Integrators who build production cells for vehicle and foundry plants need a floor-standing six-axis robot arm. It will move heavy parts between stations, tend machines and carry spot-welding guns. One arm must cover a pallet, a machine and a conveyor, and hold its load still at full stretch while the line waits. Plants run round the clock with dust, splashes and weld spatter, so wear parts must be reachable without taking the arm off the floor. Robots are moved between cells by forklift.

This is a middle-priced product: buyers compare purchase price and downtime. The control cabinet is supplied separately.

The maker machines, grinds and assembles in house. Nearby firms offer sheet work, welding, moulding, castings, forgings, gear cutting, springs, heat treatment, plating and electronics. Drives, bearings and seals can be bought.

| Need | Target or limit |
|---|---|
| Yearly volume | 400 |
| Payload | 220 kg, centre 250 mm beyond the tool flange |
| Reach to wrist centre | 2650 mm |
| Holding | Full payload in any position, without pause |
| Travel, axes 1 to 3 | ±180°; 60° back, 80° forward; 95° up, 80° down |
| Travel, axes 4 to 6 | ±200°, ±120°, ±360° |
| Speed, each axis alone | 95, 85, 95, 120, 110, 190 °/s |
| Repeatability | 0.2 mm |
| Mass | 1500 kg at most |
| Fixed base, sockets included | within 1000 × 950 mm |
| Supply | 400 V three-phase, 12 kW |
| Protection | IP54 |
| Tool interface | ISO 9409-1-125-6-M10 |
| End of travel, axes 1 to 3 | mechanically stopped from full speed |
| Position memory | kept with mains off, and for 20 min while its back-up source is renewed |

**Design reasoning**

**What the load asks**

The payload's centre lies 490 mm from the wrist centre if I put the flange 240 mm out. That is 220 × 9.81 × 0.49 = 1.06 kNm on axes 4 and 5, or about 1.09 with the hand's own weight. Axis 3 has to hold about 5.25 kNm and axis 2 about 11.6 kNm at full stretch. Gravity at the shoulder decides the layout.

For the reach I take 332 mm from axis 1 to axis 2, a lower arm of 1080 mm, and a forearm of 1235 mm set 225 mm above axis 3. The forearm's diagonal is 1255 mm. Axis 2 ends its travel at 80° forward, where the lower arm gives 1064 mm instead of 1080. With axis 2 only 315 mm out, the level reach would be 2634 mm, 16 mm short. So axis 2 stands 17 mm further forward on the turntable, and the balancer's trunnions with it: 332 + 1064 + 1255 = 2651 mm.

A parallel linkage could bring the elbow motor down to the shoulder. It would save 24 × 9.81 × 1.08 = 254 Nm on axis 2. But the elbow needs 175° of travel, and a parallelogram folds flat at 180°, so it would have almost no leverage at the ends. I choose a plain serial arm.

**Taking weight off axis 2**

Without help, axis 2 needs a reducer well above 7 kNm. A counterweight giving 5.9 kNm at 0.6 m would weigh 1000 kg, which the mass limit rules out. I use two nested compression springs in a can that swings on trunnions behind the shoulder. A rod pulls on a lug at the foot of the lower arm.

The springs give 62 N/mm together. With the arm 80° forward they pull 26 kN on a lever of 226 mm, which is 5.9 kNm. They are stressed to 680 MPa at most, and their fatigue life in round-the-clock work must still be worked out. They must be wound in opposite hands, and they are squeezed as the rod comes out. The rod runs in a bronze bush in front and on a fixed guide bar behind. Two M12 screws through the lid can push the piston forward and free the pins for service.

**Six drives**

All motors are bought servos of 3000 rpm with brakes. All reducers are bought cycloidal units whose own bearings carry the joints; axis 5 has one more bearing on its far side.

| Axis | Ratio | Motor rpm at target speed | Needed at rest, kNm | Continuous, kNm |
|---|---|---|---|---|
| 1 | 184 | 2910 | none | 4.9 |
| 2 | 210 | 2975 | 6.9 | 7.0 |
| 3 | 185 | 2930 | 5.25 | 5.2 to 5.5 |
| 4 | 146 | 2920 | 1.09 | 1.3 |
| 5 | 162 | 2970 | 1.09 | 1.3 |
| 6 | 95 | 2995 | depends on tool | 0.7 |

The 6.9 kNm is my estimate of the worst position after the springs' help. The 7.0 kNm is the reducer's rating over its life; the motor of axis 2 gives 48 Nm × 210 × 0.8 = 8.1 kNm. Axis 3 has the tightest motor: 35 Nm × 185 gives 5.18 kNm at 80% efficiency and 5.50 at 85%. The lower figure is too little, so axis 3 must get the 48 Nm motor of axis 2 unless its reducer proves at least 82% efficient. Axis 6 can hold the payload's centre 0.7 / 2.16 = 0.32 m off its axis.

At rest the bearings of axes 1 and 2 have room. The static tilting moment on axis 1 is about 14 kNm against 30. The spring rod pulls beside the axis 2 reducer, 27 kN × 0.145 m = 3.9 kNm, against 15. Hard swings of axis 1 add to this and remain to be tested.

Axis 1 has a hollow reducer with the motor beside it, so the cables rise through an 80 mm bore on the axis.

**Where the wrist motors go**

Motors 5 and 6 could sit at the wrist. Their 19 kg would add 19 × 9.81 × 1.235 = 230 Nm to axis 3 and use up its margin, and power cables would have to cross the rolling joint. I put all three wrist motors on the elbow housing. Three concentric shafts run through the forearm, and mitre and spur gears take two of the drives to the hand.

The price is gearing and coupled motion. If all wrist axes run at full speed together, motor 6 may need about 107 rpm more, so the controller must slow axis 6 by some 3%. The spur teeth are thinned by 0.04 mm and the mitres are shimmed, to keep play small ahead of the reducers.

**Structure**

Base, turntable, lower arm, elbow housing, wrist body and tilt housing are ductile iron, cast in resin sand. Welded boxes would need many shaped plates and stress relief before boring. At 400 a year a pattern pays for itself, and cores give closed sections with walls of 9 to 15 mm. The shapes carry 1.1° of draft from their partings. Reducer and motor seats are machined as pilots.

The forearm is A356, since its weight hangs on axes 2 and 3. Its tube is 140 mm outside and 118 inside. The payload puts 2.76 kNm on the elbow end of the tube: 2.76 × 10⁶ / 133,000 = 21 MPa. That is at rest and without the hand's weight; fatigue under hard braking is not yet calculated and has to be before release.

Spur gears are hobbed from 16MnCr5 and case-hardened; the mitre gears are bought. Shafts are turned and ground. Brackets and covers for the cables are laser-cut sheet.

On one side of each wrist reducer, diamond pins beside the screws carry the drive's peak torque if friction slips. They are diamond pins because the pilot already centres each joint.

**Stopping a runaway**

A fixed stop on axis 1 would cost about 13°: a 60 mm cap and an 18 mm dog at a radius of 348 mm. I need the full 360°, so the stop is a lever in the front of the base that the dog tips by 12° either way. It catches at ±181.5°. In a crash the 64 mm bar bends at 14.6 kNm; over 19° that absorbs 4.8 kJ, my estimate for the stretched arm. The lever is then replaced. A pin fitted from inside the base would mean lifting the robot for that. So the pin goes in from the front of the base, and an M12 thread in its head takes a puller, within reach while the arm stays bolted down.

Axis 2 runs into aluminium cups that fold at an estimated 180 kN. The 2.9 kJ of the arm and the work of its weight take 18.5 mm of the 36 mm inside the cup. Axis 3 has only rubber-capped bosses, which catch a slow overrun. It needs folding cups sized for the loaded forearm at 95 °/s, and both the bosses and the forearm's tube must be worked out for their force. They must crush less far than those of axis 2, because in the model the forearm meets the lower arm 2° to 3° past its downward travel.

**Cables and position memory**

The leads are gripped behind the sockets and have 0.9 m in which to twist by 180°; torsion cable allows 360° per metre. A conduit loops from the turntable to the foot of the arm, the leads run inside the arm, and a second conduit crosses the elbow. That one is 930 mm long and needs 850 at most.

A lithium cell on a hatch in the connector plate keeps the encoder counts. The program draws only the bare circuit board. A 1 F capacitor on it, feeding 0.3 mA for 30 minutes, would fall by 0.54 V, from 3.6 to 3.06 V. Whether the encoders keep their counts at that voltage is a question for their maker.

**Assembly and service**

The base gets its cable pipe and stop lever, then the turntable with reducer 1. The lower arm follows with reducer 2, then the balancer, closed beforehand in a press. The elbow, forearm and wrist come next, and the harness last. Mitre cartridges are built and shimmed on the bench. Each axis is mastered with a gauge in a pair of reamed holes across the joint.

**Check against the brief**

| Target | Verdict |
|---|---|
| 400 a year | Processes suit it; cost not worked out |
| Payload and holding | Axes 4 and 5 hold by calculation; axes 2 and 3 to be tested, since their margins are thin. If axis 2 needs over 7.0 kNm, it must have stronger springs or a larger reducer |
| Reach | Met: 2651 mm with axis 2 at 80° forward |
| Travel | Axes 3 to 6 met: drawn for 95° up and 80° down, ±200°, ±120° and ±360°. Axes 1 and 2 turn far enough, but stay open until the conduit's holder is in |
| Speed, each axis alone | Motor speeds fit, 2995 rpm at most; to be tested with full load |
| Repeatability | To be tested |
| Mass | To be tested by weighing: specified at 1280 kg, which is my estimate |
| Fixed base | Met, 909 × 820 mm with sockets |
| 400 V, 12 kW | Voltage met; power to be tested on a working cycle. Axis 2 lifting at full speed takes 6.9 × 1.48 / 0.8 = 12.8 kW, so the cabinet must buffer such peaks |
| IP54 | To be tested; the conduits also need covers against weld spatter, which aren't in the model yet |
| Tool interface | Met: six M10 on 125 mm, pilot 80 mm, pin hole 10 mm |
| Stops from full speed | Axes 1 and 2 to be tested; axis 3 missed |
| Position memory | To be tested; 30 min calculated |
| Wear parts within reach | Missed for reducer 1: its screws go in from under the base, whose seat must be redrawn to free them from above or the side |
| Forklift | Base has fork pockets of 114 × 68 mm; tipping with the arm folded to be worked out |

Two more weak spots remain. With the arm far forward the lower conduit sinks and rubs on the base and the stop lever, so I treat it as a wear part. But it carries 400 V leads, so a sprung holder on the turntable must keep it clear of both, tested over the full travel of axes 1 and 2. The first pours of the large castings must be sectioned to look for voids.

**An elbow that can outrun its stops**

The model that follows still lacks the cups on axis 3 and the conduit's holder. Both hold up release, because someone could be hurt.

design.py (build123d, millimetres) builds the pieces and their assembly, and ends with product, the parts list, where each made piece names the folder of its shop programs. Its other words: bodies: what moves as one, the first standing still; joins: how the copies of a body hold; joints: a tree, each at 0 in the pose drawn; stops: copies that meet at the end of a range; loops: pins that close a linkage; couples: gears, screws, belts and cables; followers: pushed along until they touch; springs: their two ends; cables: drawn only; order: each copy with the way it comes from, and how far; show: about six seconds of the product at work; stands: false if it is held, hung or bolted down; mounted: what a wall, door or bench holds; pushed: stays until it is moved on; yearly: how many are made in a year; spec: the ratings, loads, sizes and flows of such a product; drives: what moves each axis; tools: tool points with their payload. Part 1 of 5:

FILE: design.py
"""Six-axis floor robot: 220 kg payload, 2650 mm reach, coil-spring balancer, wrist driven from behind the elbow."""
import math
from collections import defaultdict, namedtuple
from functools import cache

from build123d import *


# ---------------------------------------------------------------- axes
# In each link's own coordinates x is forward, y to the robot's left and z up.
SHOULDER_OUT, SHOULDER_UP = 332, 670
ARM_LENGTH, FOREARM_OFFSET, WRIST_OUT, FLANGE_OUT = 1080, 225, 1235, 240
SWING, LEAN, LIFT, ROLL = 14, 36, 18.5, 40.5
SWING_RANGE, LEAN_BACK, LEAN_FORWARD, ELBOW_UP, ELBOW_DOWN = 180, 60, 80, 95, 80
ROLL_RANGE, TILT_RANGE, TWIST_RANGE = 200, 120, 360

# ---------------------------------------------------------------- standard sizes and fits
DRAFT, POCKET_DRAFT = 1.1, 2  # degrees, on the castings' outside and in pockets that the pattern forms
LEAD_IN, PLAY, PILOT_PLAY = 0.8, 0.04, 0.02  # a pilot's seat is H7
BACKLASH, MITRE_BACKLASH = 0.04, 0.03  # off each gear's teeth; with them axis 6 has 0.6 arcmin of play ahead of its reducer, the others under 0.3
LIGHT_PRESS, PRESS, HARD_PRESS, LIP_SQUEEZE, RUBBER_PRESS = 0.01, 0.02, 0.07, 1.2, 0.6
PITCH = {3: 0.5, 4: 0.7, 5: 0.8, 6: 1, 8: 1.25, 10: 1.5, 12: 1.75, 16: 2, 20: 2.5}
CLEARANCE = {3: 3.4, 4: 4.5, 5: 5.5, 6: 6.6, 8: 9, 10: 11, 12: 13.5, 16: 17.5, 20: 24}
HEAD = {3: 5.5, 4: 7, 5: 8.5, 6: 10, 8: 13, 10: 16, 12: 18, 16: 24, 20: 30}  # ISO 4762
SOCKET = {3: 2.5, 4: 3, 5: 4, 6: 5, 8: 6, 10: 8, 12: 10, 16: 14, 20: 17}
COUNTERBORE = {5: 10, 6: 11, 8: 15, 10: 18, 12: 20}
KEYS = {5: (5, 3, 2.3), 6: (6, 3.5, 2.8), 10: (8, 5, 3.3)}  # DIN 6885, by width: height, depth in the shaft, depth in the hub
CORD, CORD_GROOVE, CORD_DEPTH = 3, 4.2, 2.4  # O-rings in face grooves
PLUG_THREAD, PLUG_PITCH, PLUG_LENGTH = 10, 1, 8  # DIN 906 M10x1
SET_SCREW, SET_SCREW_LONG = 6, 12  # ISO 4026
COUPLING_SCREW, COUPLING_SCREW_LONG = 5, 6  # ISO 4026
GAUGE_D, GAUGE_DEEP, EARTH_BOSS, EARTH_HIGH = 6, 6, 16, 3
DOWEL_D, DOWEL_LENGTH = 6, 16
CASE_DOWEL_D, CASE_DOWEL_LENGTH, CARRIER_DOWEL_D, CARRIER_DOWEL_LENGTH = 8, 24, 12, 32
Diamond = namedtuple("Diamond", "d long land play")  # a dowel whose head is relieved to two lands, and is so much smaller than its hole
DIAMOND_PIN, CASE_DOWEL, CARRIER_DOWEL = Diamond(DOWEL_D, DOWEL_LENGTH, 1, 0.03), Diamond(CASE_DOWEL_D, CASE_DOWEL_LENGTH, 2.5, 0.06), Diamond(CARRIER_DOWEL_D, CARRIER_DOWEL_LENGTH, 4, 0.06)
LUG_PALM, LUG_WIDE, LUG_TUBE, LUG_END, LOCK_WASHER = 1.7, 10, 5.5, 18, 1.6  # ring terminal 6 mm2 and DIN 127 B washer, for M6

# ---------------------------------------------------------------- grease nipple DIN 71412 A
GREASE_NIPPLE_D = 6  # thread, major diameter
GREASE_NIPPLE_DEEP = 5.5  # length of the thread
GREASE_NIPPLE_AF = 7  # hexagon, across flats
GREASE_NIPPLE_BODY = 3  # height of the hexagon
GREASE_NIPPLE_ANGLE = 0  # the head's lean from the thread's axis
GREASE_NIPPLE_Z = 3  # height at which the head's axis leaves the thread's
GREASE_NIPPLE_OUT = 0  # along the head's axis to its foot
GREASE_NIPPLE_HEAD = 6.5  # diameter of the head's bead, which the coupler grips

# ---------------------------------------------------------------- bought drives
Motor = namedtuple("Motor", "frame flange body cap_d cap pilot pitch_circle screw shaft collar reach key key_length end_screw plug seal seal_high")
BIG_MOTOR = Motor(180, 18, 200, 124, 52, 114.3, 200, 12, 35, 5, 79, 10, 50, 12, 36, 60, 8)
SMALL_MOTOR = Motor(130, 12, 145, 96, 45, 110, 145, 8, 22, 21, 70, 6, 40, 6, 28, 42, 7)
LONG_MOTOR = BIG_MOTOR._replace(body=222)
PILOT_HIGH, PLUG_OUT, MOTOR_RING, SHAFT_STEP = 4, 32, 6, 8
# From the carrier's face, which has O-rings of the diameters rings: the case begins at gap, has its flange between two heights and ends at length.
# Grease passes along the three crankshafts, which stand on the circle ways; a unit without one is closed behind and greased for life.
Reducer = namedtuple("Reducer", "length gap front flange flange_from flange_to back carrier rings ways plate core ball throat input input_from input_to bore key ratio")
SWING_REDUCER = Reducer(150, 8, 400, 470, 110, 138, 400, 330, (110, 222), 190, 45, 324, 24, 100, 150, 90, 154, 100, 0, 59)
SHOULDER_REDUCER = Reducer(150, 8, 340, 396, 104, 130, 340, 290, (222,), 200, 40, 286, 22, 59, 58, 2, 150, 35, 10, 210)
ELBOW_REDUCER = Reducer(125, 6, 290, 360, 65, 87, 270, 240, (150,), 110, 32, 236, 18, 59, 58, 2, 125, 35, 10, 185)
ROLL_REDUCER = Reducer(108, 6, 186, 208, 41, 103, 160, 150, (138,), 0, 20, 146, 12, 83, 82, 2, 108, 65, 6, 73)
TILT_REDUCER = Reducer(80, 4, 180, 228, 41, 53, 186, 150, (76,), 44, 16, 146, 12, 24, 34, 14, 76, 15, 5, 89)
TWIST_REDUCER = Reducer(96, 5, 160, 160, 20, 34, 120, 122, (), 0, 26, 98, 10, 0, 48, 34, 146, 35, 6, 26)
SEAL_WIDE, SEAL_HIGH, WAY_D, SHIELD_WINDOW = 5, 7, 8, 80

# ---------------------------------------------------------------- base
PLATE_LONG, PLATE_WIDE, PLATE_THICK, PLATE_CORNER = 880, 820, 42, 75
BASE_TOP, BASE_WALL, CONE_FOOT, CONE_TOP = 240, 9, 846, 750
SIDE_FOOT, SIDE_TOP = 405, 385
BLOCK_FOOT, BLOCK_TOP, BLOCK_STEP = (-262, 258), (-165, 192), 6
FORK_IN, FORK_OUT, FORK_FLOOR, FORK_ROOF = 256, 370, 148, 216
COLLAR_D, COLLAR_TOP, WELL_D = 590, 292, 486
SEAT_LEVEL, SEAT_THICK, SEAT_PILOT = 160, 30, 5
BOX_REAR, BOX_FRONT, BOX_WIDE, BOX_TOP = -432, -200, 490, 268
WINDOW_WIDE, WINDOW_HIGH, WINDOW_LEVEL, PANEL_BOSS = 300, 140, 150, 2
NOTCH_BACK, NOTCH_WIDE, NOTCH_FLOOR = 315, 138, 146
NOTCH_MOUTH = 200  # at its top the niche leaves the stop lever room to bend
LEVER_D, LEVER_NECK, LEVER_TOP = 64, 46, 338
LEVER_LEVEL, LEVER_FOOT, LEVER_SWING, LEVER_PLAY, SOCKET_WALL = 48, 32, 12, 1, 20  # its pivot, deep in a socket under the niche
STOP_PIN_D, STOP_PIN_NOSE, STOP_PIN_HEAD = 32, 18, 40
DRAIN_ANGLE, DRAIN_LEVEL, DRAIN_OUT, DRAIN_STEP, DRAIN_THREAD, DRAIN_PITCH, DRAIN_LENGTH = -33.75, 144, 404, 200, 16, 1.5, 10  # DIN 906 M16x1.5
GRIP_SPOT, GRIP_SQUEEZE = (-300, -72, 88), 2.4
JACK_SPOT, ANCHOR_SPOTS, JACK_LENGTH = (368, 350), ((398, 288), (308, 370)), 70
PIPE_D, PIPE_BORE, PIPE_FLANGE, PIPE_FOOT = 90, 80, 120, 10

# ---------------------------------------------------------------- turntable
RING_D, RING_FOOT, RING_TOP, WAIST_D, DECK_FOOT, DECK_TOP = 624, 298, 322, 570, 352, 370
GEAR_ROOM, GROOVE_IN, GROOVE_OUT = 390, 480, 546
SWING_DOG_WIDE, SWING_DOG_OUT, SWING_DOG_FOOT, SWING_DOG_ROOF = 18, 372, 280, 345  # the width at its foot
PEDESTAL_REAR, PEDESTAL_WALL, PEDESTAL_SWELLS = 112, 15, ((200, -62, 170), (172, -178, 120))  # x, y and d
DRUM_D, DRUM_FAR, DRUM_NEAR, DRUM_RECESS = 440, -190, -57, 408
SHOULDER_CARRIER, SHOULDER_MOTOR, SHOULDER_PILOT, DRUM_WEB = -125, -155, 6, 30
PEDESTAL_TOE = 270  # ahead of this the pedestal is solid
STOP_OUT, STOP_THICK = 280, 40
BUFFER_D, BUFFER_WALL, BUFFER_HIGH, BUFFER_FLOOR, BUFFER_OUT, BUFFER_Y = 46, 6, 42, 6, 251, -88
BUFFER_GAP, BUFFER_CRUSH = 0.25, 4.25  # degrees of axis 2: from the end of its range to the buffer, and on until the arm stands
BALANCER_Y, FORK_HALF, BRACKET_THICK = 95, 187, 30
BRACKET_WEB, BRACKET_RIM = 11, 24
TRUNNION = (-471, 723)
SWING_MOTOR_ANGLE, SWING_MOTOR_LEVEL = -108, 420
SWING_MODULE, CENTRE_TEETH, SWING_PINION_TEETH, SWING_FACE = 2.5, 112, 36, 30
CENTRE_PILOT, CENTRE_WEB, CENTRE_RECESS = 112, 14, 250
PIPE_SEAL, PIPE_SEAL_HIGH, PIPE_TOP = 110, 12, 378

# ---------------------------------------------------------------- lower arm
ARM_WALL, ARM_EDGE, HEAD_R = 10, 10, 168
DISC_FAR, DISC_NEAR, FOOT_OUTER, HEAD_INNER, HEAD_OUTER = -53, 50, 230, 138, 280
DISC_FLOOR, DISC_WEB, LUG_FAR = 1, 15, 28
ROD_PIN, LUG_R, LUG_THICK, EYE_WIDE = (-225, -32), 68, 36, 60
NOSE, FRONT_CURVE, WAIST_CURVE, LUG_CURVE = (190, 88, 30), (1240, 635, -1148), (-560, 290, -385), (185, -500, -553)
UNDERSIDE = ((260, 28), (-260, 262))
ELBOW_CARRIER, ELBOW_PILOT, RECESS_FLOOR, RECESS_D = 198, 4, 225, 290
DUCT_D, DUCT_Y, HOOD_WIDE, HOOD_KNEE, HOOD_LONG, HOOD_SLOPE, HOOD_LEAN = 42, 250, 60, 88, 22, 25, 20  # the hood turns outward and forward
FITTING_THREAD, FITTING_PITCH, FITTING_DEEP, FITTING_D, FITTING_LONG = 50, 1.5, 14, 62, 34
HEAD_STOP_OUT, HEAD_STOP_ANGLE = 234, 244
DOG_FAR, DOG_NEAR, DOG_FRONT, DOG_REAR, DOG_OUT = -114, -5, 34, 62, 300
ARM_PADS, PAD_LONG, PAD_WIDE, PAD_HIGH, PAD_DRAFT = ((-30, 345), (-45, 890)), 122, 48, 4, 8
ARM_CLAMP, CLAMP_BLOCK = (46, -4), 33

# ---------------------------------------------------------------- balancer, from its trunnions
CAN_D, CAN_WALL, CAN_FRONT, CAN_REAR, CAN_PLATE, CAN_MOUTH = 334, 6, 437, -192, 18, 298
PLATE_FLATS, PLATE_ROUND = 338, 348
LIFT_EYES, LIFT_EYE_OUT = (282, -150), 184
PIN_D, PIN_CAP, PIN_CAP_THICK, PIN_CIRCLE = 50, 92, 12, 70
BUSH_D, TRUNNION_BUSH, END_PLAY = 55, 20, 0.5
ROD_D, ROD_THREAD, ROD_PITCH, ROD_END, EYE_R, EYE_SHANK = 45, 36, 2, 32, 48, 95
CHROME, BUSH_CLOSES, ROD_PLAY = 0.025, 0.06, 0.08  # the rod's plating, a side; what the press fit takes off its bush's bore; the running clearance that both leave
PISTON_D, PISTON_THICK, PISTON_OUT = 288, 18, 690  # from the rod's pin to the face that the outer spring presses on
SEAT_STEP, SEAT_PLAY, JACK_CIRCLE = 10, 4, 220  # two steps at each end centre the springs
PISTON_THREAD, PISTON_RIM = 42, 10
GUIDE_D, GUIDE_LENGTH, GUIDE_FOOT, GUIDE_PRESS = 28, 252, 38, 0.05
LID_THICK, LID_BOSS, LID_BOSS_HIGH = 10, 60, 30
Spring = namedtuple("Spring", "wire outer coils free")
OUTER_SPRING, INNER_SPRING = Spring(26, 286, 8.5, 820), Spring(22, 220, 10, 725)  # together 62 N/mm, 15.6 to 27.2 kN; 640 and 680 MPa at most

# ---------------------------------------------------------------- elbow and forearm
ELBOW_HALF, ELBOW_WALL, ELBOW_RING = 133, 9, 198
GEARBOX_REAR, GEARBOX_FRONT, GEARBOX_FOOT, GEARBOX_TOP, GEARBOX_END = 200, 335, 95, 426, 18
GEARBOX_RIGHT, GEARBOX_STEP = -201, 361  # round the motor of axis 4
ELBOW_PLATE, ELBOW_MOTOR, TILT_MOTOR_FACE, WRIST_MOTOR_ANGLES, MOTOR_SEAT = 75, 47, 100, (153, 63), 128
ELBOW_STOP, STOP_BOSS, STOP_CAP, STOP_LONG, OVERRUN = (195, 165), 44, 60, 42, 2  # the stops of axis 3 have caught the forearm so many degrees beyond its range
DRIVE_MODULE, DRIVE_PINION_TEETH, DRIVE_WHEEL_TEETH, DRIVE_FACE = 2.5, 40, 80, 20
MIDDLE_WHEEL_AT, OUTER_WHEEL_AT = 222, 250
TAIL_BEARING_AT = 272  # ahead of the press fits of the middle wheel and its bearing, which close the tube
FOREARM_FLANGE, FOREARM_FLANGE_THICK, FOREARM_LAND, FOREARM_PILOT, FOREARM_SPIGOT = 264, 22, 218, 215, 10
TUBE_D, TUBE_WALL, BELL_D, BELL_LONG, FOREARM_LENGTH = 140, 11, 230, 85, 563
ROLL_CARRIER = 860
ZERO_ANGLE, VANE_ANGLE, ZERO_WIDE, ZERO_LONG, ZERO_BACK = 0, -30, 40, 44, 36
OUTER_SHAFT, OUTER_BORE, MIDDLE_SHAFT, MIDDLE_BORE, INNER_SHAFT, INNER_TAIL = 65, 53, 45, 30, 27, 19

# ---------------------------------------------------------------- wrist, from its centre
WRIST_FLANGE_AT, WRIST_FLANGE_THICK, NECK_D, NECK_END = -272, 16, 116, 47
WRIST_MODULE, WRIST_PINION_TEETH, WRIST_WHEEL_TEETH, WRIST_FACE = 2, 44, 80, 12
CHEEK, CASE_FLOOR, CASE_JOINT, COVER_CEILING, COVER_TOP = 63, 76, 92, 116, 131
OVAL_FRONT, OVAL_REAR, OVAL_WALL, COVER_EDGE, COVER_LIP = 101, 65, 16, 22, 10
OVAL_SCREWS_IN = 6  # from the rim; 5 of wall stand behind each screw's pocket
CHEEK_RING, CHEEK_FLANGE, SWING_GAP = 200, 14, 3
BACK_OFFSET, BACK_FOOT, BACK_WIDEST, BACK_TOP = 22, 194, 214, 176
BARREL_D, BARREL_HALF, STEM_D, STEM_END, TWIST_FROM, TWIST_FACE = 128, 61, 120, 100, 132, 178
TWIST_CARRIER = 212
TWIST_PAD_ANGLE, TWIST_PAD_AT, TWIST_PAD_OUT = 30, 148, 86
TOOL_D, TOOL_CIRCLE, TOOL_PILOT, TOOL_PILOT_DEEP = 160, 125, 80, 8  # ISO 9409-1-125-6-M10
Mitre = namedtuple("Mitre", "module teeth face bore front back hub key toe outside")
BIG_MITRE, SMALL_MITRE = Mitre(3, 22, 11, 35, 27.5, 42, 44, 6, 26, 70), Mitre(3, 16, 11, 15, 15, 27, 0, 5, 15, 51)  # the small one passes the toe of the big one
# Heights from the mitres' apex
CARTRIDGE_D, CARTRIDGE_NOSE, CARTRIDGE_SEAT, CARTRIDGE_TOP, CARTRIDGE_FLANGE, CARTRIDGE_CIRCLE = 75, 41, 74, 82, 100, 86
LOWER_GEAR, SLEEVE_TOP, UPPER_GEAR, SPINDLE_SHOULDER, SPINDLE_TOP = 84, 96, 98, 114, 121
SLEEVE_BORE, SLEEVE_KEY, SPINDLE_KEY, NEEDLE_AT = 19, 76.5, 106, 28.5
NECK_BEARING_AT, NECK_SLEEVE_TOP, NECK_SPACER, NECK_SOCKET = 93, 104, 5, 40
BORE_CLIP_GROOVE, BORE_CLIP_SLOT, BORE_CLIP_THICK, BORE_CLIP_WIDE, BORE_CLIP_LUG = 29.4, 1.3, 1.2, 2.9, 4.8  # DIN 472 28 x 1.2
CLIP_AT, CLIP_GROOVE, CLIP_SLOT, CLIP_THICK, CLIP_WIDE, CLIP_LUG, CLIP_ROOM = 91, 33, 1.6, 1.5, 3.9, 5.6, 50  # DIN 471 35 x 1.5
Bearing = namedtuple("Bearing", "bore outer wide")
CARTRIDGE_BEARING, TILT_BEARING, SPINDLE_BEARING = Bearing(35, 62, 20), Bearing(75, 95, 10), Bearing(15, 28, 7)
OUTER_BEARING, MIDDLE_BEARING, NEEDLE_BEARING = Bearing(65, 90, 13), Bearing(45, 75, 16), Bearing(17, 23, 12)
TAIL_BEARING, EYE_BEARING, TILT_SEAL, WIPER = Bearing(25, 32, 20), Bearing(PIN_D, 58, 22), Bearing(CARTRIDGE_D, 90, 8), Bearing(ROD_D, 55, 7)
CUP_OVERSIZE = 0.04  # of the rod eye's drawn cups, until they are pressed in
RETAINER_OUT = 11  # three screws with wide washers, on a circle so much larger, hold the outer ring of a long shaft's bearing
SHIM = 0.5  # behind each mitre, chosen at assembly to set its backlash

# ---------------------------------------------------------------- harness
CONDUIT_D, CLAMP_D, CLAMP_WIDE, CLAMP_HIGH, CLAMP_SCREWS, CLAMP_FOOT = 54, 76, 40, 42, 90, 10
SHEET, BRACKET_LEG, BRACKET_TAB, BRACKET_DROP = 6, 26, 76, 102
CONDUIT_BRACKETS = ((-132, 530, 1), (-398, 541, -1))
SHELF_LEVEL, SHELF_OUT, SHELF_SIDES, SHELF_UP, ELBOW_CLAMP = 371, 144, (-98, 42), 50, 416
PANEL_THICK, PANEL_LAP, INLET_LONG, INLET_WIDE, INLET_PITCH = 6, 22, 112, 35, 66
GASKET_WIDE, GASKET_THICK, GROMMET_WALL, GROMMET_LONG = 5, 3, 3, 12
CLIP_BORE, CLIP_BAND, CLIP_OUT, CLIP_TAB = 36, 15, 30, 3  # DIN 3016
BOARD_LONG, BOARD_WIDE, BOARD_THICK, BOARD_HOLES, STANDOFF = 100, 70, 1.6, (90, 60), 12
HATCH_ROOM, HATCH_LAP, HATCH_GASKET, HATCH_GAP = 4, 14, 2, 1.6
POWER_LEAD, SHOULDER_LEAD, WRIST_LEAD, ENCODER_LEAD, POWER_TRUNK, SIGNAL_TRUNK, ARM_TRUNK, EARTH_LEAD = 14, 16, 11, 8, 22, 12, 35, 4
PIPE_LEADS = [(17, -22, POWER_LEAD), (27, -2, SHOULDER_LEAD), (10, 24, ENCODER_LEAD), (8, 4, ENCODER_LEAD), (-10, -20, POWER_TRUNK), (-22, 8, SIGNAL_TRUNK), (24, 16, EARTH_LEAD)]  # x, y and d in the pipe of axis 1
HARNESS_GRIP = 20

# ---------------------------------------------------------------- where the moulds of the large castings part, in y
TURNTABLE_PARTING, ARM_PARTING, ELBOW_PARTING = -66, 204, 119

# ---------------------------------------------------------------- sizes that follow
SWING_CENTRES = SWING_MODULE * (CENTRE_TEETH + SWING_PINION_TEETH) / 2
DRIVE_CENTRES = DRIVE_MODULE * (DRIVE_PINION_TEETH + DRIVE_WHEEL_TEETH) / 2
STATION = WRIST_MODULE * (WRIST_PINION_TEETH + WRIST_WHEEL_TEETH) / 2
CENTRE_LEVEL = SEAT_LEVEL + SWING_REDUCER.input_to
DRUM_FLOOR = SHOULDER_MOTOR + 2
BRACKET_FACE = BALANCER_Y + FORK_HALF + BRACKET_THICK
FAR_BRACKET_FACE = BALANCER_Y - FORK_HALF - BRACKET_THICK
CHEEK_FACE = -BARREL_HALF - TILT_REDUCER.flange_from


def polar(radius, angle, centre=(0, 0)):
    return centre[0] + radius * math.cos(math.radians(angle)), centre[1] + radius * math.sin(math.radians(angle))


def circle_of(d, count, start=0, centre=(0, 0)):
    return [polar(d / 2, start + 360 * k / count, centre) for k in range(count)]


def mirrored(x, y):
    return [(x, y), (-x, y), (-x, -y), (x, -y)]


def balancer_at(lean):
    """The balancer's length from trunnion to pin, and its slope, with the lower arm leaning back so far."""
    x, z = polar(math.hypot(*ROD_PIN), math.degrees(math.atan2(ROD_PIN[1], ROD_PIN[0])) + lean, (SHOULDER_OUT - TRUNNION[0], SHOULDER_UP - TRUNNION[1]))
    return math.hypot(x, z), -math.degrees(math.atan2(z, x))


ROD_OUT, CAN_SLOPE = balancer_at(LEAN)
SPRING_FITTED = CAN_FRONT - CAN_PLATE - (ROD_OUT - PISTON_OUT)
OUTER_SEAT, INNER_SEAT = (spring.outer - 2 * spring.wire - SEAT_PLAY for spring in (OUTER_SPRING, INNER_SPRING))
LEVER_OUT = NOTCH_BACK + LEVER_PLAY + LEVER_D / 2
STOP_FRONT, STOP_REAR = DOG_FRONT - LEAN_FORWARD - BUFFER_GAP, DOG_REAR + LEAN_BACK + BUFFER_GAP
SWING_MOTOR_SPOT = polar(SWING_CENTRES, SWING_MOTOR_ANGLE)


# ================================================================ modelling helpers
def up(x, y, z):
    return Plane((x, y, z), (1, 0, 0), (0, 0, 1))


def down(x, y, z):
    return Plane((x, y, z), (1, 0, 0), (0, 0, -1))


def left(x, y, z):
    return Plane((x, y, z), (1, 0, 0), (0, 1, 0))


def right(x, y, z):
    return Plane((x, y, z), (1, 0, 0), (0, -1, 0))


def ahead(x, y, z):
    return Plane((x, y, z), (0, 1, 0), (1, 0, 0))


def behind(x, y, z):
    return Plane((x, y, z), (0, 1, 0), (-1, 0, 0))


def rounded(corners):
    """A face from corners (u, v) or (u, v, radius)."""
    with BuildSketch() as sketch:
        Polygon(*[c[:2] for c in corners], align=None)
        for u, v, radius in (c for c in corners if len(c) > 2):
            fillet(sketch.vertices().sort_by_distance((u, v, 0))[0], radius)
    return sketch.sketch


def oblong(long, wide, corner):
    return rounded([(*c, corner) for c in mirrored(long / 2, wide / 2)])


def belt(circles, inset=0):
    """A face whose outline runs anticlockwise round circles (u, v, radius); a negative radius is a hollow."""
    circles, spans = [(u, v, r - inset) for u, v, r in circles], []
    for (u0, v0, r0), (u1, v1, r1) in zip(circles, circles[1:] + circles[:1]):
        out = math.degrees(math.atan2(v1 - v0, u1 - u0) - math.acos((r0 - r1) / math.hypot(u1 - u0, v1 - v0)))
        spans.append((polar(r0, out, (u0, v0)), polar(r1, out, (u1, v1)), out))
    with BuildSketch() as sketch:
        with BuildLine():
            for (u, v, r), before, after in zip(circles, spans[-1:] + spans, spans):
                turn = (after[2] - before[2]) % 360 - 360 * (r < 0)
                ThreePointArc(before[1], polar(r, before[2] + turn / 2, (u, v)), after[0])
                Line(after[0], after[1])
        make_face()
    return sketch.sketch


def slab(outline, face, thick, edge=0):
    """The outline laid on the face and extruded along its normal, with rounded edges."""
    with BuildPart() as part:
        extrude(face * outline, thick, dir=face.z_dir)
        if edge:
            fillet(part.edges(), edge)
    return part.part


def lean(high, angle=DRAFT):
    """How far a drafted wall of this height leans in."""
    return high * math.tan(math.radians(angle))


def drafted(outline, face, high, below=0, angle=DRAFT, edge=0):
    """The outline laid on the face, narrowing along its normal and, if it reaches below, against it too; its ends are rounded by edge."""
    with BuildPart() as part:
        for amount in filter(None, (high, -below)):
            extrude(face * outline, abs(amount), dir=face.z_dir * math.copysign(1, amount), taper=angle)
        if edge:
            levels = part.edges().group_by(Axis(face.origin, face.z_dir))
            fillet(levels[-1] + levels[0] if below else levels[-1], edge)
    return part.part


def sideways(outline, y0, y1, edge=0):
    """An outline in x and z, extruded from y0 to y1."""
    return slab(outline, right(0, y1, 0), y1 - y0, edge)


def block(x0, x1, y0, y1, z0, z1, edge=0):
    return slab(rounded([(x0, y0), (x1, y0), (x1, y1), (x0, y1)]), up(0, 0, z0), z1 - z0, edge)


def turned(profile, face=Plane.XY):
    """A solid of revolution about the face's normal, from corners (diameter, height) or (diameter, height, radius)."""
    with BuildPart() as part:
        revolve(face * (Plane.XZ * rounded([(c[0] / 2, *c[1:]) for c in profile])), Axis(face.origin, face.z_dir))
    return part.part


def disc(face, d, high, edge=0):
    return turned([(0, 0), (d, 0), (d, high, edge) if edge else (d, high), (0, high)], face)


def boss(face, d, high, edge=0):
    """A disc with draft."""
    top = d - 2 * lean(high)
    return turned([(0, 0), (d, 0), (top, high, edge) if edge else (top, high), (0, high)], face)


# What is machined: each feature lies on a face whose normal points at the spindle.
Facing = namedtuple("Facing", "face outer inner", defaults=[0])  # a ring, or the rectangle outer = (u0, v0, u1, v1)
Bore = namedtuple("Bore", "face steps through", defaults=[False])  # steps (diameter, depth), each with a lead-in
Holes = namedtuple("Holes", "face spots kind d depth pitch head sink point", defaults=[0, 0, 0, 0])
Pilot = namedtuple("Pilot", "d depth")  # a step of a bore that centres a bought unit's spigot
Notches = namedtuple("Notches", "face ends wide high")  # screw pockets that open to the rim, each from its hole outward


def tapped(face, spots, m, depth, pitch=None):
    return Holes(face, spots, "tap", m, depth, pitch or PITCH[m])


def drilled(face, spots, m, depth, sink=0):
    """Clearance holes for screws of size m, counterbored by sink."""
    return Holes(face, spots, "drill", CLEARANCE[m], depth, 0, COUNTERBORE[m] if sink else 0, sink)


def reamed(face, spots, d, depth):
    return Holes(face, spots, "ream", d, depth)


def pilot(d, depth):
    return Pilot(d + PILOT_PLAY, depth)


def plugged(face, spots, wall):
    return tapped(face, spots, PLUG_THREAD, wall + 1, PLUG_PITCH)  # to fill and drain a grease room


def greased(face, depth):
    return tapped(face, [(0, 0)], GREASE_NIPPLE_D, depth)  # for a grease nipple


def earth_boss(face):
    """An earth lug lies on a faced boss that is kept free of paint."""
    return disc(face.offset(-EARTH_HIGH - 2), EARTH_BOSS, EARTH_HIGH + 2)


def earth_hole(face):
    return tapped(face, [(0, 0)], 6, 9)


def gauge_hole(face, radius, angle):
    """Square to the face's normal. Each axis is mastered with a gauge, whose two pins enter such a hole on either side of the joint at zero."""
    spot = face.from_local_coords((*polar(radius, angle), 0))
    return reamed(Plane(spot, face.z_dir, spot - face.origin), [(0, 0)], GAUGE_D, GAUGE_DEEP)


def tooling(face, spots, depth):
    return Holes(face, spots, "drill", 7, depth)  # by these a large casting is screwed to the machine's plate


def drill_depth(holes):
    return holes.depth + {"tap": 3 * holes.pitch, "ream": 2, "drill": 0}[holes.kind]


def cutters(features):
    """The solids that bores and holes take away."""
    solids = []
    for f in features:
        if isinstance(f, Bore):
            profile, top = [(0, 0)], 0
            for d, depth in f.steps:
                profile += [(d + 2 * LEAD_IN, -top), (d, -top - LEAD_IN), (d, -depth)]
                top = depth
            solids.append(turned(profile + [(0, -top)], f.face))
        elif isinstance(f, Notches):
            solids += [slab(belt([(*inner, f.wide / 2), (*outer, f.wide / 2)]), f.face, f.high + 1) for inner, outer in f.ends]
        elif isinstance(f, Holes):
            mouth = [(0, 0), (f.head, 0), (f.head, -f.sink), (f.d, -f.sink)] if f.sink else [(0, 0), (f.d, 0)]
            core = f.d - f.pitch if f.kind == "tap" else f.d - 0.08
            tip = [(core, -f.depth), (core, -drill_depth(f))] if f.kind != "drill" else []
            hole = turned(mouth + [(f.d, -f.depth)] + tip + [(0, -drill_depth(f) - f.point)])
            solids += [f.face.location * Pos(u, v) * hole for u, v in f.spots]
    return solids


def machined(blank, features):
    with BuildPart() as part:
        add(blank)
        add(cutters(features), mode=Mode.SUBTRACT)
    return part.part


# ================================================================ screw patterns that two pieces share
def motor_spots(motor, centre=(0, 0)):
    return circle_of(motor.pitch_circle, 4, 45, centre)


SWING_CARRIER_SPOTS = circle_of(270, 16)
SWING_CASE_SPOTS = [spot for k, spot in enumerate(circle_of(436, 20, -SWING_MOTOR_ANGLE)) if k % 10]  # none under the pinion
CENTRE_SPOTS = circle_of(131, 8)
SHOULDER_CARRIER_SPOTS, SHOULDER_CASE_SPOTS = circle_of(258, 24, 7.5), circle_of(372, 24, 7.5)
ELBOW_CARRIER_SPOTS = [polar(105, 90 * k + a) for k in range(4) for a in (-22.5, -7.5, 7.5, 22.5)]
ELBOW_CASE_SPOTS = circle_of(335, 20, 9)
FOREARM_SPOTS, FOREARM_DOWEL = circle_of(240, 20, 9), [(120, 0)]
FOREARM_RING = FOREARM_PILOT + 4  # O-ring in the gearbox's mouth
ROLL_CARRIER_SPOTS, ROLL_CASE_SPOTS = circle_of(116, 10, 18), circle_of(189, 20, 9)
TILT_CARRIER_SPOTS, TILT_CASE_SPOTS, TILT_COVER_SPOTS = circle_of(102, 12, 15)[1:-1], circle_of(208, 16, 191.25), circle_of(172, 6)
TWIST_CASE_SPOTS, TOOL_FIXING_SPOTS, TOOL_DOWEL = circle_of(144, 12, 15), circle_of(101, 12, 15), [(50, 0)]
# Two dowels in each of the wrist's output joints bear its drive's peak without the screws' friction. The pilot centres the joint, so they are diamond pins.
ROLL_DOWELS, TILT_DOWELS, TWIST_DOWELS = circle_of(116, 2), [polar(51, a) for a in (-15, 15)], circle_of(145, 2, 90)
CARTRIDGE_SPOTS, PIN_SPOTS, LID_SPOTS = circle_of(CARTRIDGE_CIRCLE, 4, 45), circle_of(PIN_CIRCLE, 6), circle_of(316, 8, 22.5)
OVAL = [(0, 0, OVAL_FRONT), (-STATION, 0, OVAL_REAR)]
OVAL_SPOTS, OVAL_RIM = ([polar(OVAL_FRONT + out, a) for a in (-100, -60, -20, 20, 60, 100)] + [polar(OVAL_REAR + out, a, (-STATION, 0)) for a in (100, 153, 207, 260)] for out in (-OVAL_SCREWS_IN, 8))
OVAL_DOWELS = [polar(OVAL_FRONT - OVAL_SCREWS_IN, 0), polar(OVAL_REAR - OVAL_SCREWS_IN, 180, (-STATION, 0))]
PANEL_SPOTS = mirrored(WINDOW_WIDE / 2 + 12, WINDOW_HIGH / 2 + 12) + [(0, s * (WINDOW_HIGH / 2 + 12)) for s in (1, -1)]
CLAMP_SPOTS = [(s * CLAMP_SCREWS / 2, 0) for s in (1, -1)]
TAB_SPOTS = [(-10, 0), (-52, 0)]
SHELF_SPOTS = [(y, SHELF_LEVEL + SHELF_UP - 14) for y in (-3, 27)]
ZERO_SPOTS = [(0, s * 12) for s in (1, -1)]
SWING_GAUGE, SHOULDER_GAUGE, ELBOW_GAUGE, TILT_GAUGE = -120, 165, 180, 90  # where the gauge holes lie round their axes


# ================================================================ base
def base_mound(inset):
    """The cone with its two side blocks and the connector box, less a wall."""
    foot = PLATE_THICK - 10 if inset == 0 else -10
    lower = lambda at_plate, at_top: at_plate + (at_plate - at_top) * (PLATE_THICK - foot) / (BASE_TOP - PLATE_THICK)
    top, edge = BASE_TOP - inset, 10 if inset == 0 else 4
    with BuildPart() as mound:
        add(turned([(0, foot), (lower(CONE_FOOT, CONE_TOP) - 2 * inset, foot), (CONE_TOP - 2 * inset, top, edge), (0, top)]))
        add(sideways(rounded([(lower(BLOCK_FOOT[0], BLOCK_TOP[0]) + inset, foot), (lower(BLOCK_FOOT[1], BLOCK_TOP[1]) - inset, foot),
                              (BLOCK_TOP[1] - inset, top - BLOCK_STEP, edge), (BLOCK_TOP[0] + inset, top - BLOCK_STEP, edge)]), -PLATE_WIDE, PLATE_WIDE))
        side = lower(SIDE_FOOT, SIDE_TOP) - inset
        add(slab(rounded([(-side, foot - 5), (side, foot - 5), (SIDE_TOP - inset, top + 5), (inset - SIDE_TOP, top + 5)]), ahead(-PLATE_LONG, 0, 0), 2 * PLATE_LONG), mode=Mode.INTERSECT)
        low, half = 12 if inset == 0 else PLATE_THICK, lambda z: BOX_WIDE / 2 - inset + lean(BOX_TOP - z)
        box = [(half(low), low), (half(BOX_TOP - inset), BOX_TOP - inset)]
        add(slab(rounded(box + [(-y, z) for y, z in box[::-1]]), ahead(BOX_REAR + 1.5 * inset, 0, 0), BOX_FRONT - BOX_REAR - 2.5 * inset, edge))
    return mound.part


def fork_pockets(wall):
    return [slab(rounded([(s * (FORK_IN - wall), FORK_FLOOR - wall, 8), (s * (FORK_OUT + 2 * wall), FORK_FLOOR - wall, 8), (s * (FORK_OUT + 2 * wall), FORK_ROOF + 2 * wall, 8), (s * (FORK_IN - wall), FORK_ROOF + 2 * wall, 8)]),
                 ahead(-PLATE_LONG, 0, 0), 2 * PLATE_LONG) for s in (1, -1)]


def notch(wall):
    """The niche in the front that holds the stop lever of axis 1."""
    foot, mouth = NOTCH_WIDE / 2 + wall, NOTCH_MOUTH / 2 + wall
    return slab(rounded([(-foot, NOTCH_FLOOR - wall, 12), (foot, NOTCH_FLOOR - wall, 12), (mouth, BASE_TOP), (mouth, COLLAR_TOP), (-mouth, COLLAR_TOP), (-mouth, BASE_TOP)]), ahead(NOTCH_BACK - wall, 0, 0), 200)


def lever_socket(wall):
    """Open below. The tipped lever lies along one of its slanted sides."""
    half = lambda z: (LEVER_D / 2 + (z - LEVER_LEVEL) * math.sin(math.radians(LEVER_SWING))) / math.cos(math.radians(LEVER_SWING)) + wall
    waist, foot = LEVER_LEVEL + 44, 14 if wall else -1
    side = [(half(waist), foot), (half(waist), waist), (half(NOTCH_FLOOR + 1), NOTCH_FLOOR + 1)]
    return slab(rounded(side + [(-y, z) for y, z in side[::-1]]), ahead(NOTCH_BACK - wall, 0, 0), LEVER_D + 2 * LEVER_PLAY + 3 * wall)


LEVER_FACE, GRIP_FACE = ahead(NOTCH_BACK + LEVER_D + 2 * LEVER_PLAY + SOCKET_WALL, 0, LEVER_LEVEL), Plane(GRIP_SPOT, (0, 0, -1), (1, 0, 0))
STOP_PIN_LONG = SOCKET_WALL + LEVER_D + 2 * LEVER_PLAY + STOP_PIN_NOSE
STOP_PIN_SINK = PLATE_LONG / 2 + 1 - LEVER_FACE.origin.X  # its head lies in a pocket that opens to the front
BASE_EARTH = earth_hole(Plane((-205, 20, SEAT_LEVEL - SEAT_THICK + 8 - EARTH_HIGH), (-1, 0, 0), (0, 0, -1)))
DRAIN_FACE = Plane((*polar(DRAIN_OUT, DRAIN_ANGLE), DRAIN_LEVEL), (0, 0, 1), (*polar(1, DRAIN_ANGLE), 0))
ANCHORS = [spot for corner in ANCHOR_SPOTS for spot in mirrored(*corner)]


@cache
def base_casting():
    floor, under, drain_long = SEAT_LEVEL + SEAT_PILOT, SEAT_LEVEL - SEAT_THICK, DRAIN_OUT - SWING_REDUCER.ways / 2
    with BuildPart() as hollow:  # open below
        add(base_mound(BASE_WALL))
        cup = turned([(0, under + 8), (WELL_D + 2 * BASE_WALL, under + 8, 14), (WELL_D + 2 * BASE_WALL, BASE_TOP - BASE_WALL), (COLLAR_D, BASE_TOP - BASE_WALL), (COLLAR_D, COLLAR_TOP), (0, COLLAR_TOP)])
        add([cup, *fork_pockets(BASE_WALL), notch(BASE_WALL), lever_socket(SOCKET_WALL)], mode=Mode.SUBTRACT)
        rib = sideways(rounded([(190, under + 12), (400, 6), (480, 6), (480, COLLAR_TOP), (190, COLLAR_TOP)]), -BASE_WALL / 2, BASE_WALL / 2)
        add([Rot(0, 0, a) * rib for a in (45, 90, 135, 225, 270, 315)] + [block(190, NOTCH_BACK - 5, -6, 6, NOTCH_FLOOR - 50, COLLAR_TOP)], mode=Mode.SUBTRACT)
    with BuildPart() as relief:  # under the plate's front and rear edge; the corners stay full
        add(slab(rounded([(*c, 16) for c in mirrored(PLATE_LONG / 2 - 14, ANCHOR_SPOTS[0][1] - 32)]), up(0, 0, -1), PLATE_THICK - 13))
        add(disc(up(0, 0, -2), CONE_FOOT - 50, PLATE_THICK), mode=Mode.SUBTRACT)
        add([Rot(0, 0, a) * block(380, 480, -7, 7, -2, PLATE_THICK) for a in (45, 135, 225, 315)] + [block(380, 480, -34, 34, -2, PLATE_THICK)], mode=Mode.SUBTRACT)  # full under the stop pin's pocket
    with BuildPart() as base:
        with BuildSketch():
            RectangleRounded(PLATE_LONG, PLATE_WIDE, PLATE_CORNER)
        extrude(amount=PLATE_THICK, taper=DRAFT)
        fillet(base.edges().group_by(Axis.Z)[-1], 6)
        add([base_mound(0), boss(up(0, 0, BASE_TOP - 5), COLLAR_D + 2, COLLAR_TOP - BASE_TOP + 5, 5)])
        well = turned([(0, floor), (SWING_REDUCER.carrier + 24, floor), (SWING_REDUCER.carrier + 44, floor - 7), (WELL_D, floor - 7, 10), (WELL_D, COLLAR_TOP + 1), (0, COLLAR_TOP + 1)])
        gutter = turned([(WELL_D + 20, BASE_TOP, 4), (COLLAR_D - 22, BASE_TOP, 4), (COLLAR_D - 22, COLLAR_TOP + 1), (WELL_D + 20, COLLAR_TOP + 1)])  # under the turntable's rim
        add([hollow.part, relief.part, *fork_pockets(0), notch(0), lever_socket(0), well, gutter], mode=Mode.SUBTRACT)
        land = turned([(224, under), (316, under), (332, under + 10), (208, under + 10)])  # for the screw heads
        grip = [disc(GRIP_FACE, PIPE_BORE + 20, HARNESS_GRIP), block(GRIP_SPOT[0] + 5, GRIP_SPOT[0] + 15, GRIP_SPOT[1] - 20, GRIP_SPOT[1] + 20, GRIP_SPOT[2], BOX_TOP - 4)]  # holds the harness
        stops = [disc(behind(BOX_REAR + 2, -u, WINDOW_LEVEL + v), 12, PANEL_BOSS + 2) for u, v in PANEL_SPOTS]  # the connector plate stops on these, and squeezes its gasket by a third
        add([land, *grip, *stops, disc(DRAIN_FACE.offset(-drain_long - 16), 25, drain_long + 16, 2), earth_boss(BASE_EARTH.face)])
        window = slab(rounded([(*c, 12) for c in mirrored(WINDOW_WIDE / 2, WINDOW_HIGH / 2)]), behind(BOX_REAR + 25, 0, WINDOW_LEVEL), 30)
        add([window, disc(GRIP_FACE.offset(-1), PIPE_BORE, HARNESS_GRIP + 2)], mode=Mode.SUBTRACT)
    return base.part


JACK_HOLES = tapped(up(0, 0, PLATE_THICK), mirrored(*JACK_SPOT), 20, PLATE_THICK + 1)
SWING_CARRIER_HOLES = drilled(down(0, 0, SEAT_LEVEL - SEAT_THICK), SWING_CARRIER_SPOTS, 16, SEAT_THICK + 1)
PANEL_HOLES = tapped(behind(BOX_REAR - PANEL_BOSS, 0, WINDOW_LEVEL), PANEL_SPOTS, 6, 18 + PANEL_BOSS)
STOP_PIN_HOLE = Holes(LEVER_FACE.offset(STOP_PIN_SINK), [(0, 0)], "drill", STOP_PIN_D, STOP_PIN_SINK + STOP_PIN_LONG + 3, 0, STOP_PIN_HEAD + 2, STOP_PIN_SINK)  # from the front, within reach while the base is bolted down
# Old grease leaves the lowest point of reducer 1 by a drilled way to the outside
BASE_DRAIN = tapped(DRAIN_FACE, [(0, 0)], DRAIN_THREAD, DRAIN_LENGTH + 3, DRAIN_PITCH)
DRAIN_WAYS = [Holes(DRAIN_FACE, [(0, 0)], "drill", DRAIN_THREAD - DRAIN_PITCH, DRAIN_STEP, point=4.4),
              Holes(DRAIN_FACE.offset(-DRAIN_STEP), [(0, 0)], "drill", 10, DRAIN_OUT - DRAIN_STEP - SWING_REDUCER.ways / 2 + WAY_D),
              Holes(up(0, 0, SEAT_LEVEL), [polar(SWING_REDUCER.ways / 2, DRAIN_ANGLE)], "drill", WAY_D, SEAT_LEVEL - DRAIN_LEVEL)]
BASE_FEATURES = [
    Facing(down(0, 0, 0), (-PLATE_LONG / 2, -PLATE_WIDE / 2, PLATE_LONG / 2, PLATE_WIDE / 2)),
    Facing(SWING_CARRIER_HOLES.face, 318, 222), Facing(BASE_EARTH.face, EARTH_BOSS),
    Bore(up(0, 0, SEAT_LEVEL + SEAT_PILOT), [pilot(SWING_REDUCER.carrier, SEAT_PILOT), (PIPE_FLANGE, SEAT_PILOT + PIPE_FOOT), (PIPE_BORE + 12, SEAT_THICK)], True),
    drilled(JACK_HOLES.face, ANCHORS, 20, PLATE_THICK + 1),  # for M20 anchors
    SWING_CARRIER_HOLES, STOP_PIN_HOLE, JACK_HOLES, PANEL_HOLES, BASE_EARTH, *DRAIN_WAYS, BASE_DRAIN, gauge_hole(up(0, 0, COLLAR_TOP - 14), COLLAR_D / 2, SWING_GAUGE),
]


def make_base():
    return machined(base_casting(), BASE_FEATURES)


# ================================================================ turntable
def stop_face(angle, way):
    """The seat of a buffer whose rim lies along this radius of axis 2; the lug stands beyond it, that way round."""
    x, z = polar(way * (BUFFER_HIGH + lean(TURNTABLE_PARTING - BUFFER_Y)), angle + 90, polar(BUFFER_OUT, angle, (SHOULDER_OUT, SHOULDER_UP)))
    u, v = polar(-way, angle + 90)
    return Plane((x, BUFFER_Y, z), (-v, 0, u), (u, -lean(1), v))


def shoulder(y, side):
    return side(SHOULDER_OUT, y, SHOULDER_UP)

def pedestal(inset):
    """The closed box that carries the drum; it swells at its foot."""
    side = belt([(PEDESTAL_REAR + 20, DECK_FOOT - 4, 20), (262, DECK_FOOT - 4, 20), (442, 520, 20), (SHOULDER_OUT - 17, SHOULDER_UP, 20), (PEDESTAL_REAR + 20, 600, 20)], inset)
    with BuildPart() as box:
        add(drafted(side, right(0, DRUM_NEAR - 3 - inset, 0), DRUM_NEAR - DRUM_FAR - 7 - 2 * inset))
        fillet(box.edges(), 4 if inset else 8)
        add([turned([(0, -20), (d - 2 * inset, -20), (d - 14 - 2 * inset, 68 - inset, 44 - inset), (0, 68 - inset)], up(x, y, DECK_TOP)) for x, y, d in PEDESTAL_SWELLS])
        add(block(0, 500, -300, 100, 0, DECK_TOP if inset else DECK_FOOT + 4), mode=Mode.SUBTRACT)
    return box.part


def bracket_pocket(outline, y0, y1):
    """Leaves a rim, a foot and the trunnion's boss."""
    with BuildSketch() as pocket:
        add(offset(outline, -BRACKET_RIM))
        add([Pos(*TRUNNION) * Circle(PIN_CAP / 2 + 22), Pos(-200, DECK_TOP) * Rectangle(800, 50), Pos(-420, 465) * Rectangle(80, 74)], mode=Mode.SUBTRACT)
        offset(amount=-12)
        offset(amount=12)
    return sideways(pocket.sketch, y0, y1)


def swing_dog():
    """Its flanks lie flat on the tipped stop lever. It hangs from the ring and from a roof that spreads into the deck."""
    half = lambda z: SWING_DOG_WIDE / 2 + (z - SWING_DOG_FOOT) * math.tan(math.radians(LEVER_SWING))
    top, root = SWING_DOG_ROOF + 6, RING_D / 2 - 10
    with BuildPart() as dog:
        add(slab(rounded([(-half(SWING_DOG_FOOT), SWING_DOG_FOOT, 4), (half(SWING_DOG_FOOT), SWING_DOG_FOOT, 4), (half(top), top), (-half(top), top)]), ahead(-SWING_DOG_OUT, 0, 0), SWING_DOG_OUT - root))
        add(block(-root - 2, 8 - WAIST_D / 2, -half(RING_TOP), half(RING_TOP), RING_TOP - 6, top))
        add(slab(rounded([(-SWING_DOG_OUT - 2, -26, 6), (-274, -62), (-274, 62), (-SWING_DOG_OUT - 2, 26, 6)]), up(0, 0, SWING_DOG_ROOF), DECK_TOP - 4 - SWING_DOG_ROOF, 3))
    return dog.part


PEDESTAL_PORT, PEDESTAL_PORT_D = behind(PEDESTAL_REAR, (DRUM_FAR + DRUM_NEAR) / 2, 490), 44  # the pedestal's core is held and cleaned out through it
TURNTABLE_EARTH = earth_hole(up(-150, 60, DECK_TOP + EARTH_HIGH))


@cache
def turntable_casting():
    top = (TRUNNION[0] + 18, TRUNNION[1] + 6, 92)
    heel = [(-405, 470, 42), (-150, DECK_FOOT + 64, 58)]
    near = belt([(85, DECK_FOOT + 12, 6), (150, 560, -180), (-250, 440, 235), top, *heel])
    far = belt([(-165, DECK_FOOT + 12, 6), (-330, 560, 120), top, heel[0], (-230, DECK_FOOT + 26, 20)])  # set back to clear the motor of axis 1
    corner = [(270, -165, 32), (278, -70, 26)]
    with BuildPart() as groove_:  # bridged under the pedestal, the far bracket's foot and the motor of axis 1
        add(turned([(GROOVE_IN, RING_FOOT - 1), (GROOVE_OUT, RING_FOOT - 1), (GROOVE_OUT, DECK_FOOT - 2, 8), (GROOVE_IN, DECK_FOOT - 2, 8)]))
        add([disc(up(*SWING_MOTOR_SPOT, RING_FOOT + 1), 134, 80), *[Rot(0, 0, a) * block(200, 300, -9, 9, RING_FOOT + 2, DECK_TOP) for a in (-50, -38, -26, -14, -2, 80, 115, 180, 205)]], mode=Mode.SUBTRACT)
    ring = turned([(0, RING_FOOT), (GROOVE_IN, RING_FOOT), (GROOVE_IN, RING_FOOT + 2), (RING_D, RING_FOOT + 2), (RING_D, RING_TOP, 6), (WAIST_D, RING_TOP + 4, 8), (WAIST_D, DECK_FOOT + 8), (0, DECK_FOOT + 8)])
    deck = slab(belt([(0, -2, 294), *corner, (4, 2, 294), (60, BRACKET_FACE - 32, 30), (-150, BRACKET_FACE - 32, 30), (-3, 0, 296)]), up(0, 0, DECK_FOOT), DECK_TOP - DECK_FOOT, 6)
    toe = slab(belt([(210, -168, 34), (272, -166, 35), (280, -70, 29), (210, -70, 29)]), up(0, 0, DECK_FOOT - 8), DECK_TOP - DECK_FOOT + 20, 7)  # the deck is thicker under the pedestal's toe
    with BuildPart() as fork:
        add([sideways(near, BRACKET_FACE - BRACKET_THICK, BRACKET_FACE, 5), sideways(far, FAR_BRACKET_FACE, FAR_BRACKET_FACE + BRACKET_THICK, 5)])
        add([bracket_pocket(near, BRACKET_FACE - BRACKET_THICK - 1, BRACKET_FACE - BRACKET_WEB), bracket_pocket(far, FAR_BRACKET_FACE + BRACKET_WEB, FAR_BRACKET_FACE + BRACKET_THICK + 1)], mode=Mode.SUBTRACT)
        tie = block(-410, -392, FAR_BRACKET_FACE + 10, BRACKET_FACE - 10, 440, 490, 6)  # between the two brackets
        foot = [(-235, DECK_TOP - 4), (-135, DECK_TOP - 4), (-135, 398), (-158, 410, 30), (-200, 500), (-235, 500)]  # ties the far bracket to the motor's seat
        add([tie, sideways(rounded(foot), FAR_BRACKET_FACE - 3, FAR_BRACKET_FACE + BRACKET_THICK + 3),
             boss(left(TRUNNION[0], BRACKET_FACE - 2, TRUNNION[1]), PIN_CAP + 4, 4), boss(right(TRUNNION[0], FAR_BRACKET_FACE + 2, TRUNNION[1]), PIN_CAP + 4, 4)])
    with BuildPart() as drum:
        add([turned([(0, 0), (DRUM_D, 0, 4), (DRUM_D - 2 * lean(DRUM_NEAR - DRUM_FAR), DRUM_NEAR - DRUM_FAR, 10), (0, DRUM_NEAR - DRUM_FAR)], shoulder(DRUM_NEAR, right)), pedestal(0)])
        lugs = [[polar(way * (BUFFER_HIGH + t), angle + 90, polar(r, angle)) for r, t in ((190, 0), (STOP_OUT, 0), (STOP_OUT - 14, STOP_THICK), (165, STOP_THICK + 20))] for angle, way in ((STOP_FRONT, -1), (STOP_REAR, 1))]
        add([drafted(rounded([a, (*b, 5), (*c, 5), d]), shoulder(TURNTABLE_PARTING, right), TURNTABLE_PARTING - DRUM_FAR - 24, DRUM_NEAR - 2 - TURNTABLE_PARTING, edge=3) for a, b, c, d in lugs])
        # The drum is a tube with a web, which has the reducer on one side and the motor on the other
        land, seat, floor = SHOULDER_REDUCER.carrier - 6, SHOULDER_REDUCER.carrier + 18, DRUM_FLOOR + DRUM_WEB - SHOULDER_CARRIER
        add([turned([(0, DRUM_FLOOR - SHOULDER_MOTOR), (land, DRUM_FLOOR - SHOULDER_MOTOR), (land + 2, 0), (DRUM_RECESS, 0, 10), (DRUM_RECESS + 8, 100), (0, 100)], shoulder(DRUM_FLOOR, right)),
             turned([(0, SHOULDER_PILOT), (seat, SHOULDER_PILOT), (seat + 8, floor), (DRUM_RECESS, floor, 10), (DRUM_RECESS + 6, 100), (0, 100)], shoulder(SHOULDER_CARRIER, left))], mode=Mode.SUBTRACT)
    with BuildPart() as table:
        half = BIG_MOTOR.frame / 2
        motor_seat = slab(rounded([(*c, 22) for c in mirrored(half, half)]), up(*SWING_MOTOR_SPOT, DECK_TOP - 4), SWING_MOTOR_LEVEL - DECK_TOP + 4)
        add([ring, deck, toe, swing_dog(), fork.part, drum.part, motor_seat, disc(up(0, 0, DECK_TOP - 2), PIPE_SEAL + 26, 6), earth_boss(TURNTABLE_EARTH.face)])
        # The pedestal, the ring and the motor's seat are cored out
        hollow = pedestal(PEDESTAL_WALL) - [disc(shoulder(DRUM_FAR - 80, left), DRUM_D - 2, 300), block(PEDESTAL_TOE, 500, -300, 100, 0, SHOULDER_UP)]
        gear_room = turned([(0, RING_FOOT - 1), (GEAR_ROOM, RING_FOOT - 1), (GEAR_ROOM, DECK_FOOT, 10), (0, DECK_FOOT)])
        way, chamber = 106, BIG_MOTOR.frame - 24
        pinion_room = turned([(0, CENTRE_LEVEL - 6), (way, CENTRE_LEVEL - 6), (way, DECK_TOP - 10), (chamber, DECK_TOP, 6), (chamber, SWING_MOTOR_LEVEL - 16, 6), (way, SWING_MOTOR_LEVEL - 16), (way, SWING_MOTOR_LEVEL + 1), (0, SWING_MOTOR_LEVEL + 1)], up(*SWING_MOTOR_SPOT, 0))
        add([hollow, disc(PEDESTAL_PORT.offset(-30), PEDESTAL_PORT_D, 40), gear_room, groove_.part, pinion_room], mode=Mode.SUBTRACT)
    return table.part


SWING_MOTOR_FACE = up(*SWING_MOTOR_SPOT, SWING_MOTOR_LEVEL)
PIPE_SEAL_FACE = up(0, 0, DECK_TOP + 4)
SHOULDER_CARRIER_HOLES = drilled(shoulder(SHOULDER_MOTOR, right), SHOULDER_CARRIER_SPOTS, 12, SHOULDER_CARRIER - SHOULDER_MOTOR + 1, 13)
TRUNNION_FACES = [left(TRUNNION[0], BRACKET_FACE + 2, TRUNNION[1]), right(TRUNNION[0], FAR_BRACKET_FACE - 2, TRUNNION[1])]
STOP_FACES = [stop_face(STOP_FRONT, -1), stop_face(STOP_REAR, 1)]
BRACKET_HOLES = tapped(left(0, BRACKET_FACE, 0), [(x + way * u, -z) for x, z, way in CONDUIT_BRACKETS for u, _ in TAB_SPOTS], 6, BRACKET_THICK + 1)
# Room for the tips of the three clamp screws that end over the bracket
TIP_HOLES = Holes(BRACKET_HOLES.face, [(x, BRACKET_DROP - z + u) for x, z, way in CONDUIT_BRACKETS for u, _ in CLAMP_SPOTS if way > 0 or u < 0], "drill", 7, 5)
# Reducer 1 is filled and vented through the deck; reducer 2 is filled through the arm's disc and drains below its motor
DECK_PLUGS = plugged(up(0, 0, DECK_TOP), [(110, 120), (-40, 165)], DECK_TOP - DECK_FOOT)
DRUM_PLUG = plugged(SHOULDER_CARRIER_HOLES.face, [(0, -SHOULDER_REDUCER.ways / 2)], SHOULDER_CARRIER - SHOULDER_MOTOR)
LEAD_CLIP_HOLE = tapped(Plane((PEDESTAL_REAR + 13, DRUM_FAR + 4, 500), (-1, 0, 0), (0, -1, 0)), [(0, 0)], 6, 11)
BUFFER_HOLES = [tapped(face, [(0, 0)], 8, 17) for face in STOP_FACES]
TURNTABLE_GAUGES = [gauge_hole(up(0, 0, RING_FOOT + 10), RING_D / 2, SWING_GAUGE), gauge_hole(shoulder(DRUM_NEAR - 14, right), DRUM_D / 2, SHOULDER_GAUGE)]
DECK_TOOLING = tooling(up(0, 0, DECK_TOP), [polar(256, a) for a in (20, 140, 190, 292)], DECK_TOP - DECK_FOOT + 3)
DRUM_TOOLING = tooling(shoulder(DRUM_FLOOR, right), [polar(181, a) for a in (-60, 20, 100)], DRUM_WEB + 1)
TURNTABLE_FEATURES = [
    DECK_TOOLING, DRUM_TOOLING,
    Facing(down(0, 0, RING_FOOT), GROOVE_IN, GEAR_ROOM),
    Bore(down(0, 0, RING_FOOT), [pilot(SWING_REDUCER.back, 13)]),
    tapped(down(0, 0, RING_FOOT), SWING_CASE_SPOTS, 12, 25),
    Facing(SWING_MOTOR_FACE, (-90, -90, 90, 90)), Facing(TURNTABLE_EARTH.face, EARTH_BOSS),
    Bore(SWING_MOTOR_FACE, [pilot(BIG_MOTOR.pilot, 8)]),
    tapped(SWING_MOTOR_FACE, motor_spots(BIG_MOTOR), 12, 22),
    Bore(PIPE_SEAL_FACE, [(PIPE_SEAL, PIPE_SEAL_HIGH), (PIPE_D + 4, DECK_TOP + 5 - DECK_FOOT)], True),
    Bore(shoulder(SHOULDER_CARRIER + SHOULDER_PILOT, left), [pilot(SHOULDER_REDUCER.carrier, SHOULDER_PILOT)]),
    Facing(SHOULDER_CARRIER_HOLES.face, SHOULDER_REDUCER.carrier - 6),
    Bore(SHOULDER_CARRIER_HOLES.face, [pilot(LONG_MOTOR.pilot, SHOULDER_CARRIER - SHOULDER_MOTOR + 4)], True),
    tapped(SHOULDER_CARRIER_HOLES.face, motor_spots(LONG_MOTOR), 12, 20),
    SHOULDER_CARRIER_HOLES, BRACKET_HOLES, TIP_HOLES, DECK_PLUGS, DRUM_PLUG, TURNTABLE_EARTH, LEAD_CLIP_HOLE, *BUFFER_HOLES, *TURNTABLE_GAUGES,
    *[f for face in TRUNNION_FACES for f in (Facing(face, PIN_CAP + 4), Bore(face, [(PIN_D, BRACKET_THICK + 3)], True), tapped(face, PIN_SPOTS, 8, 20))],
]
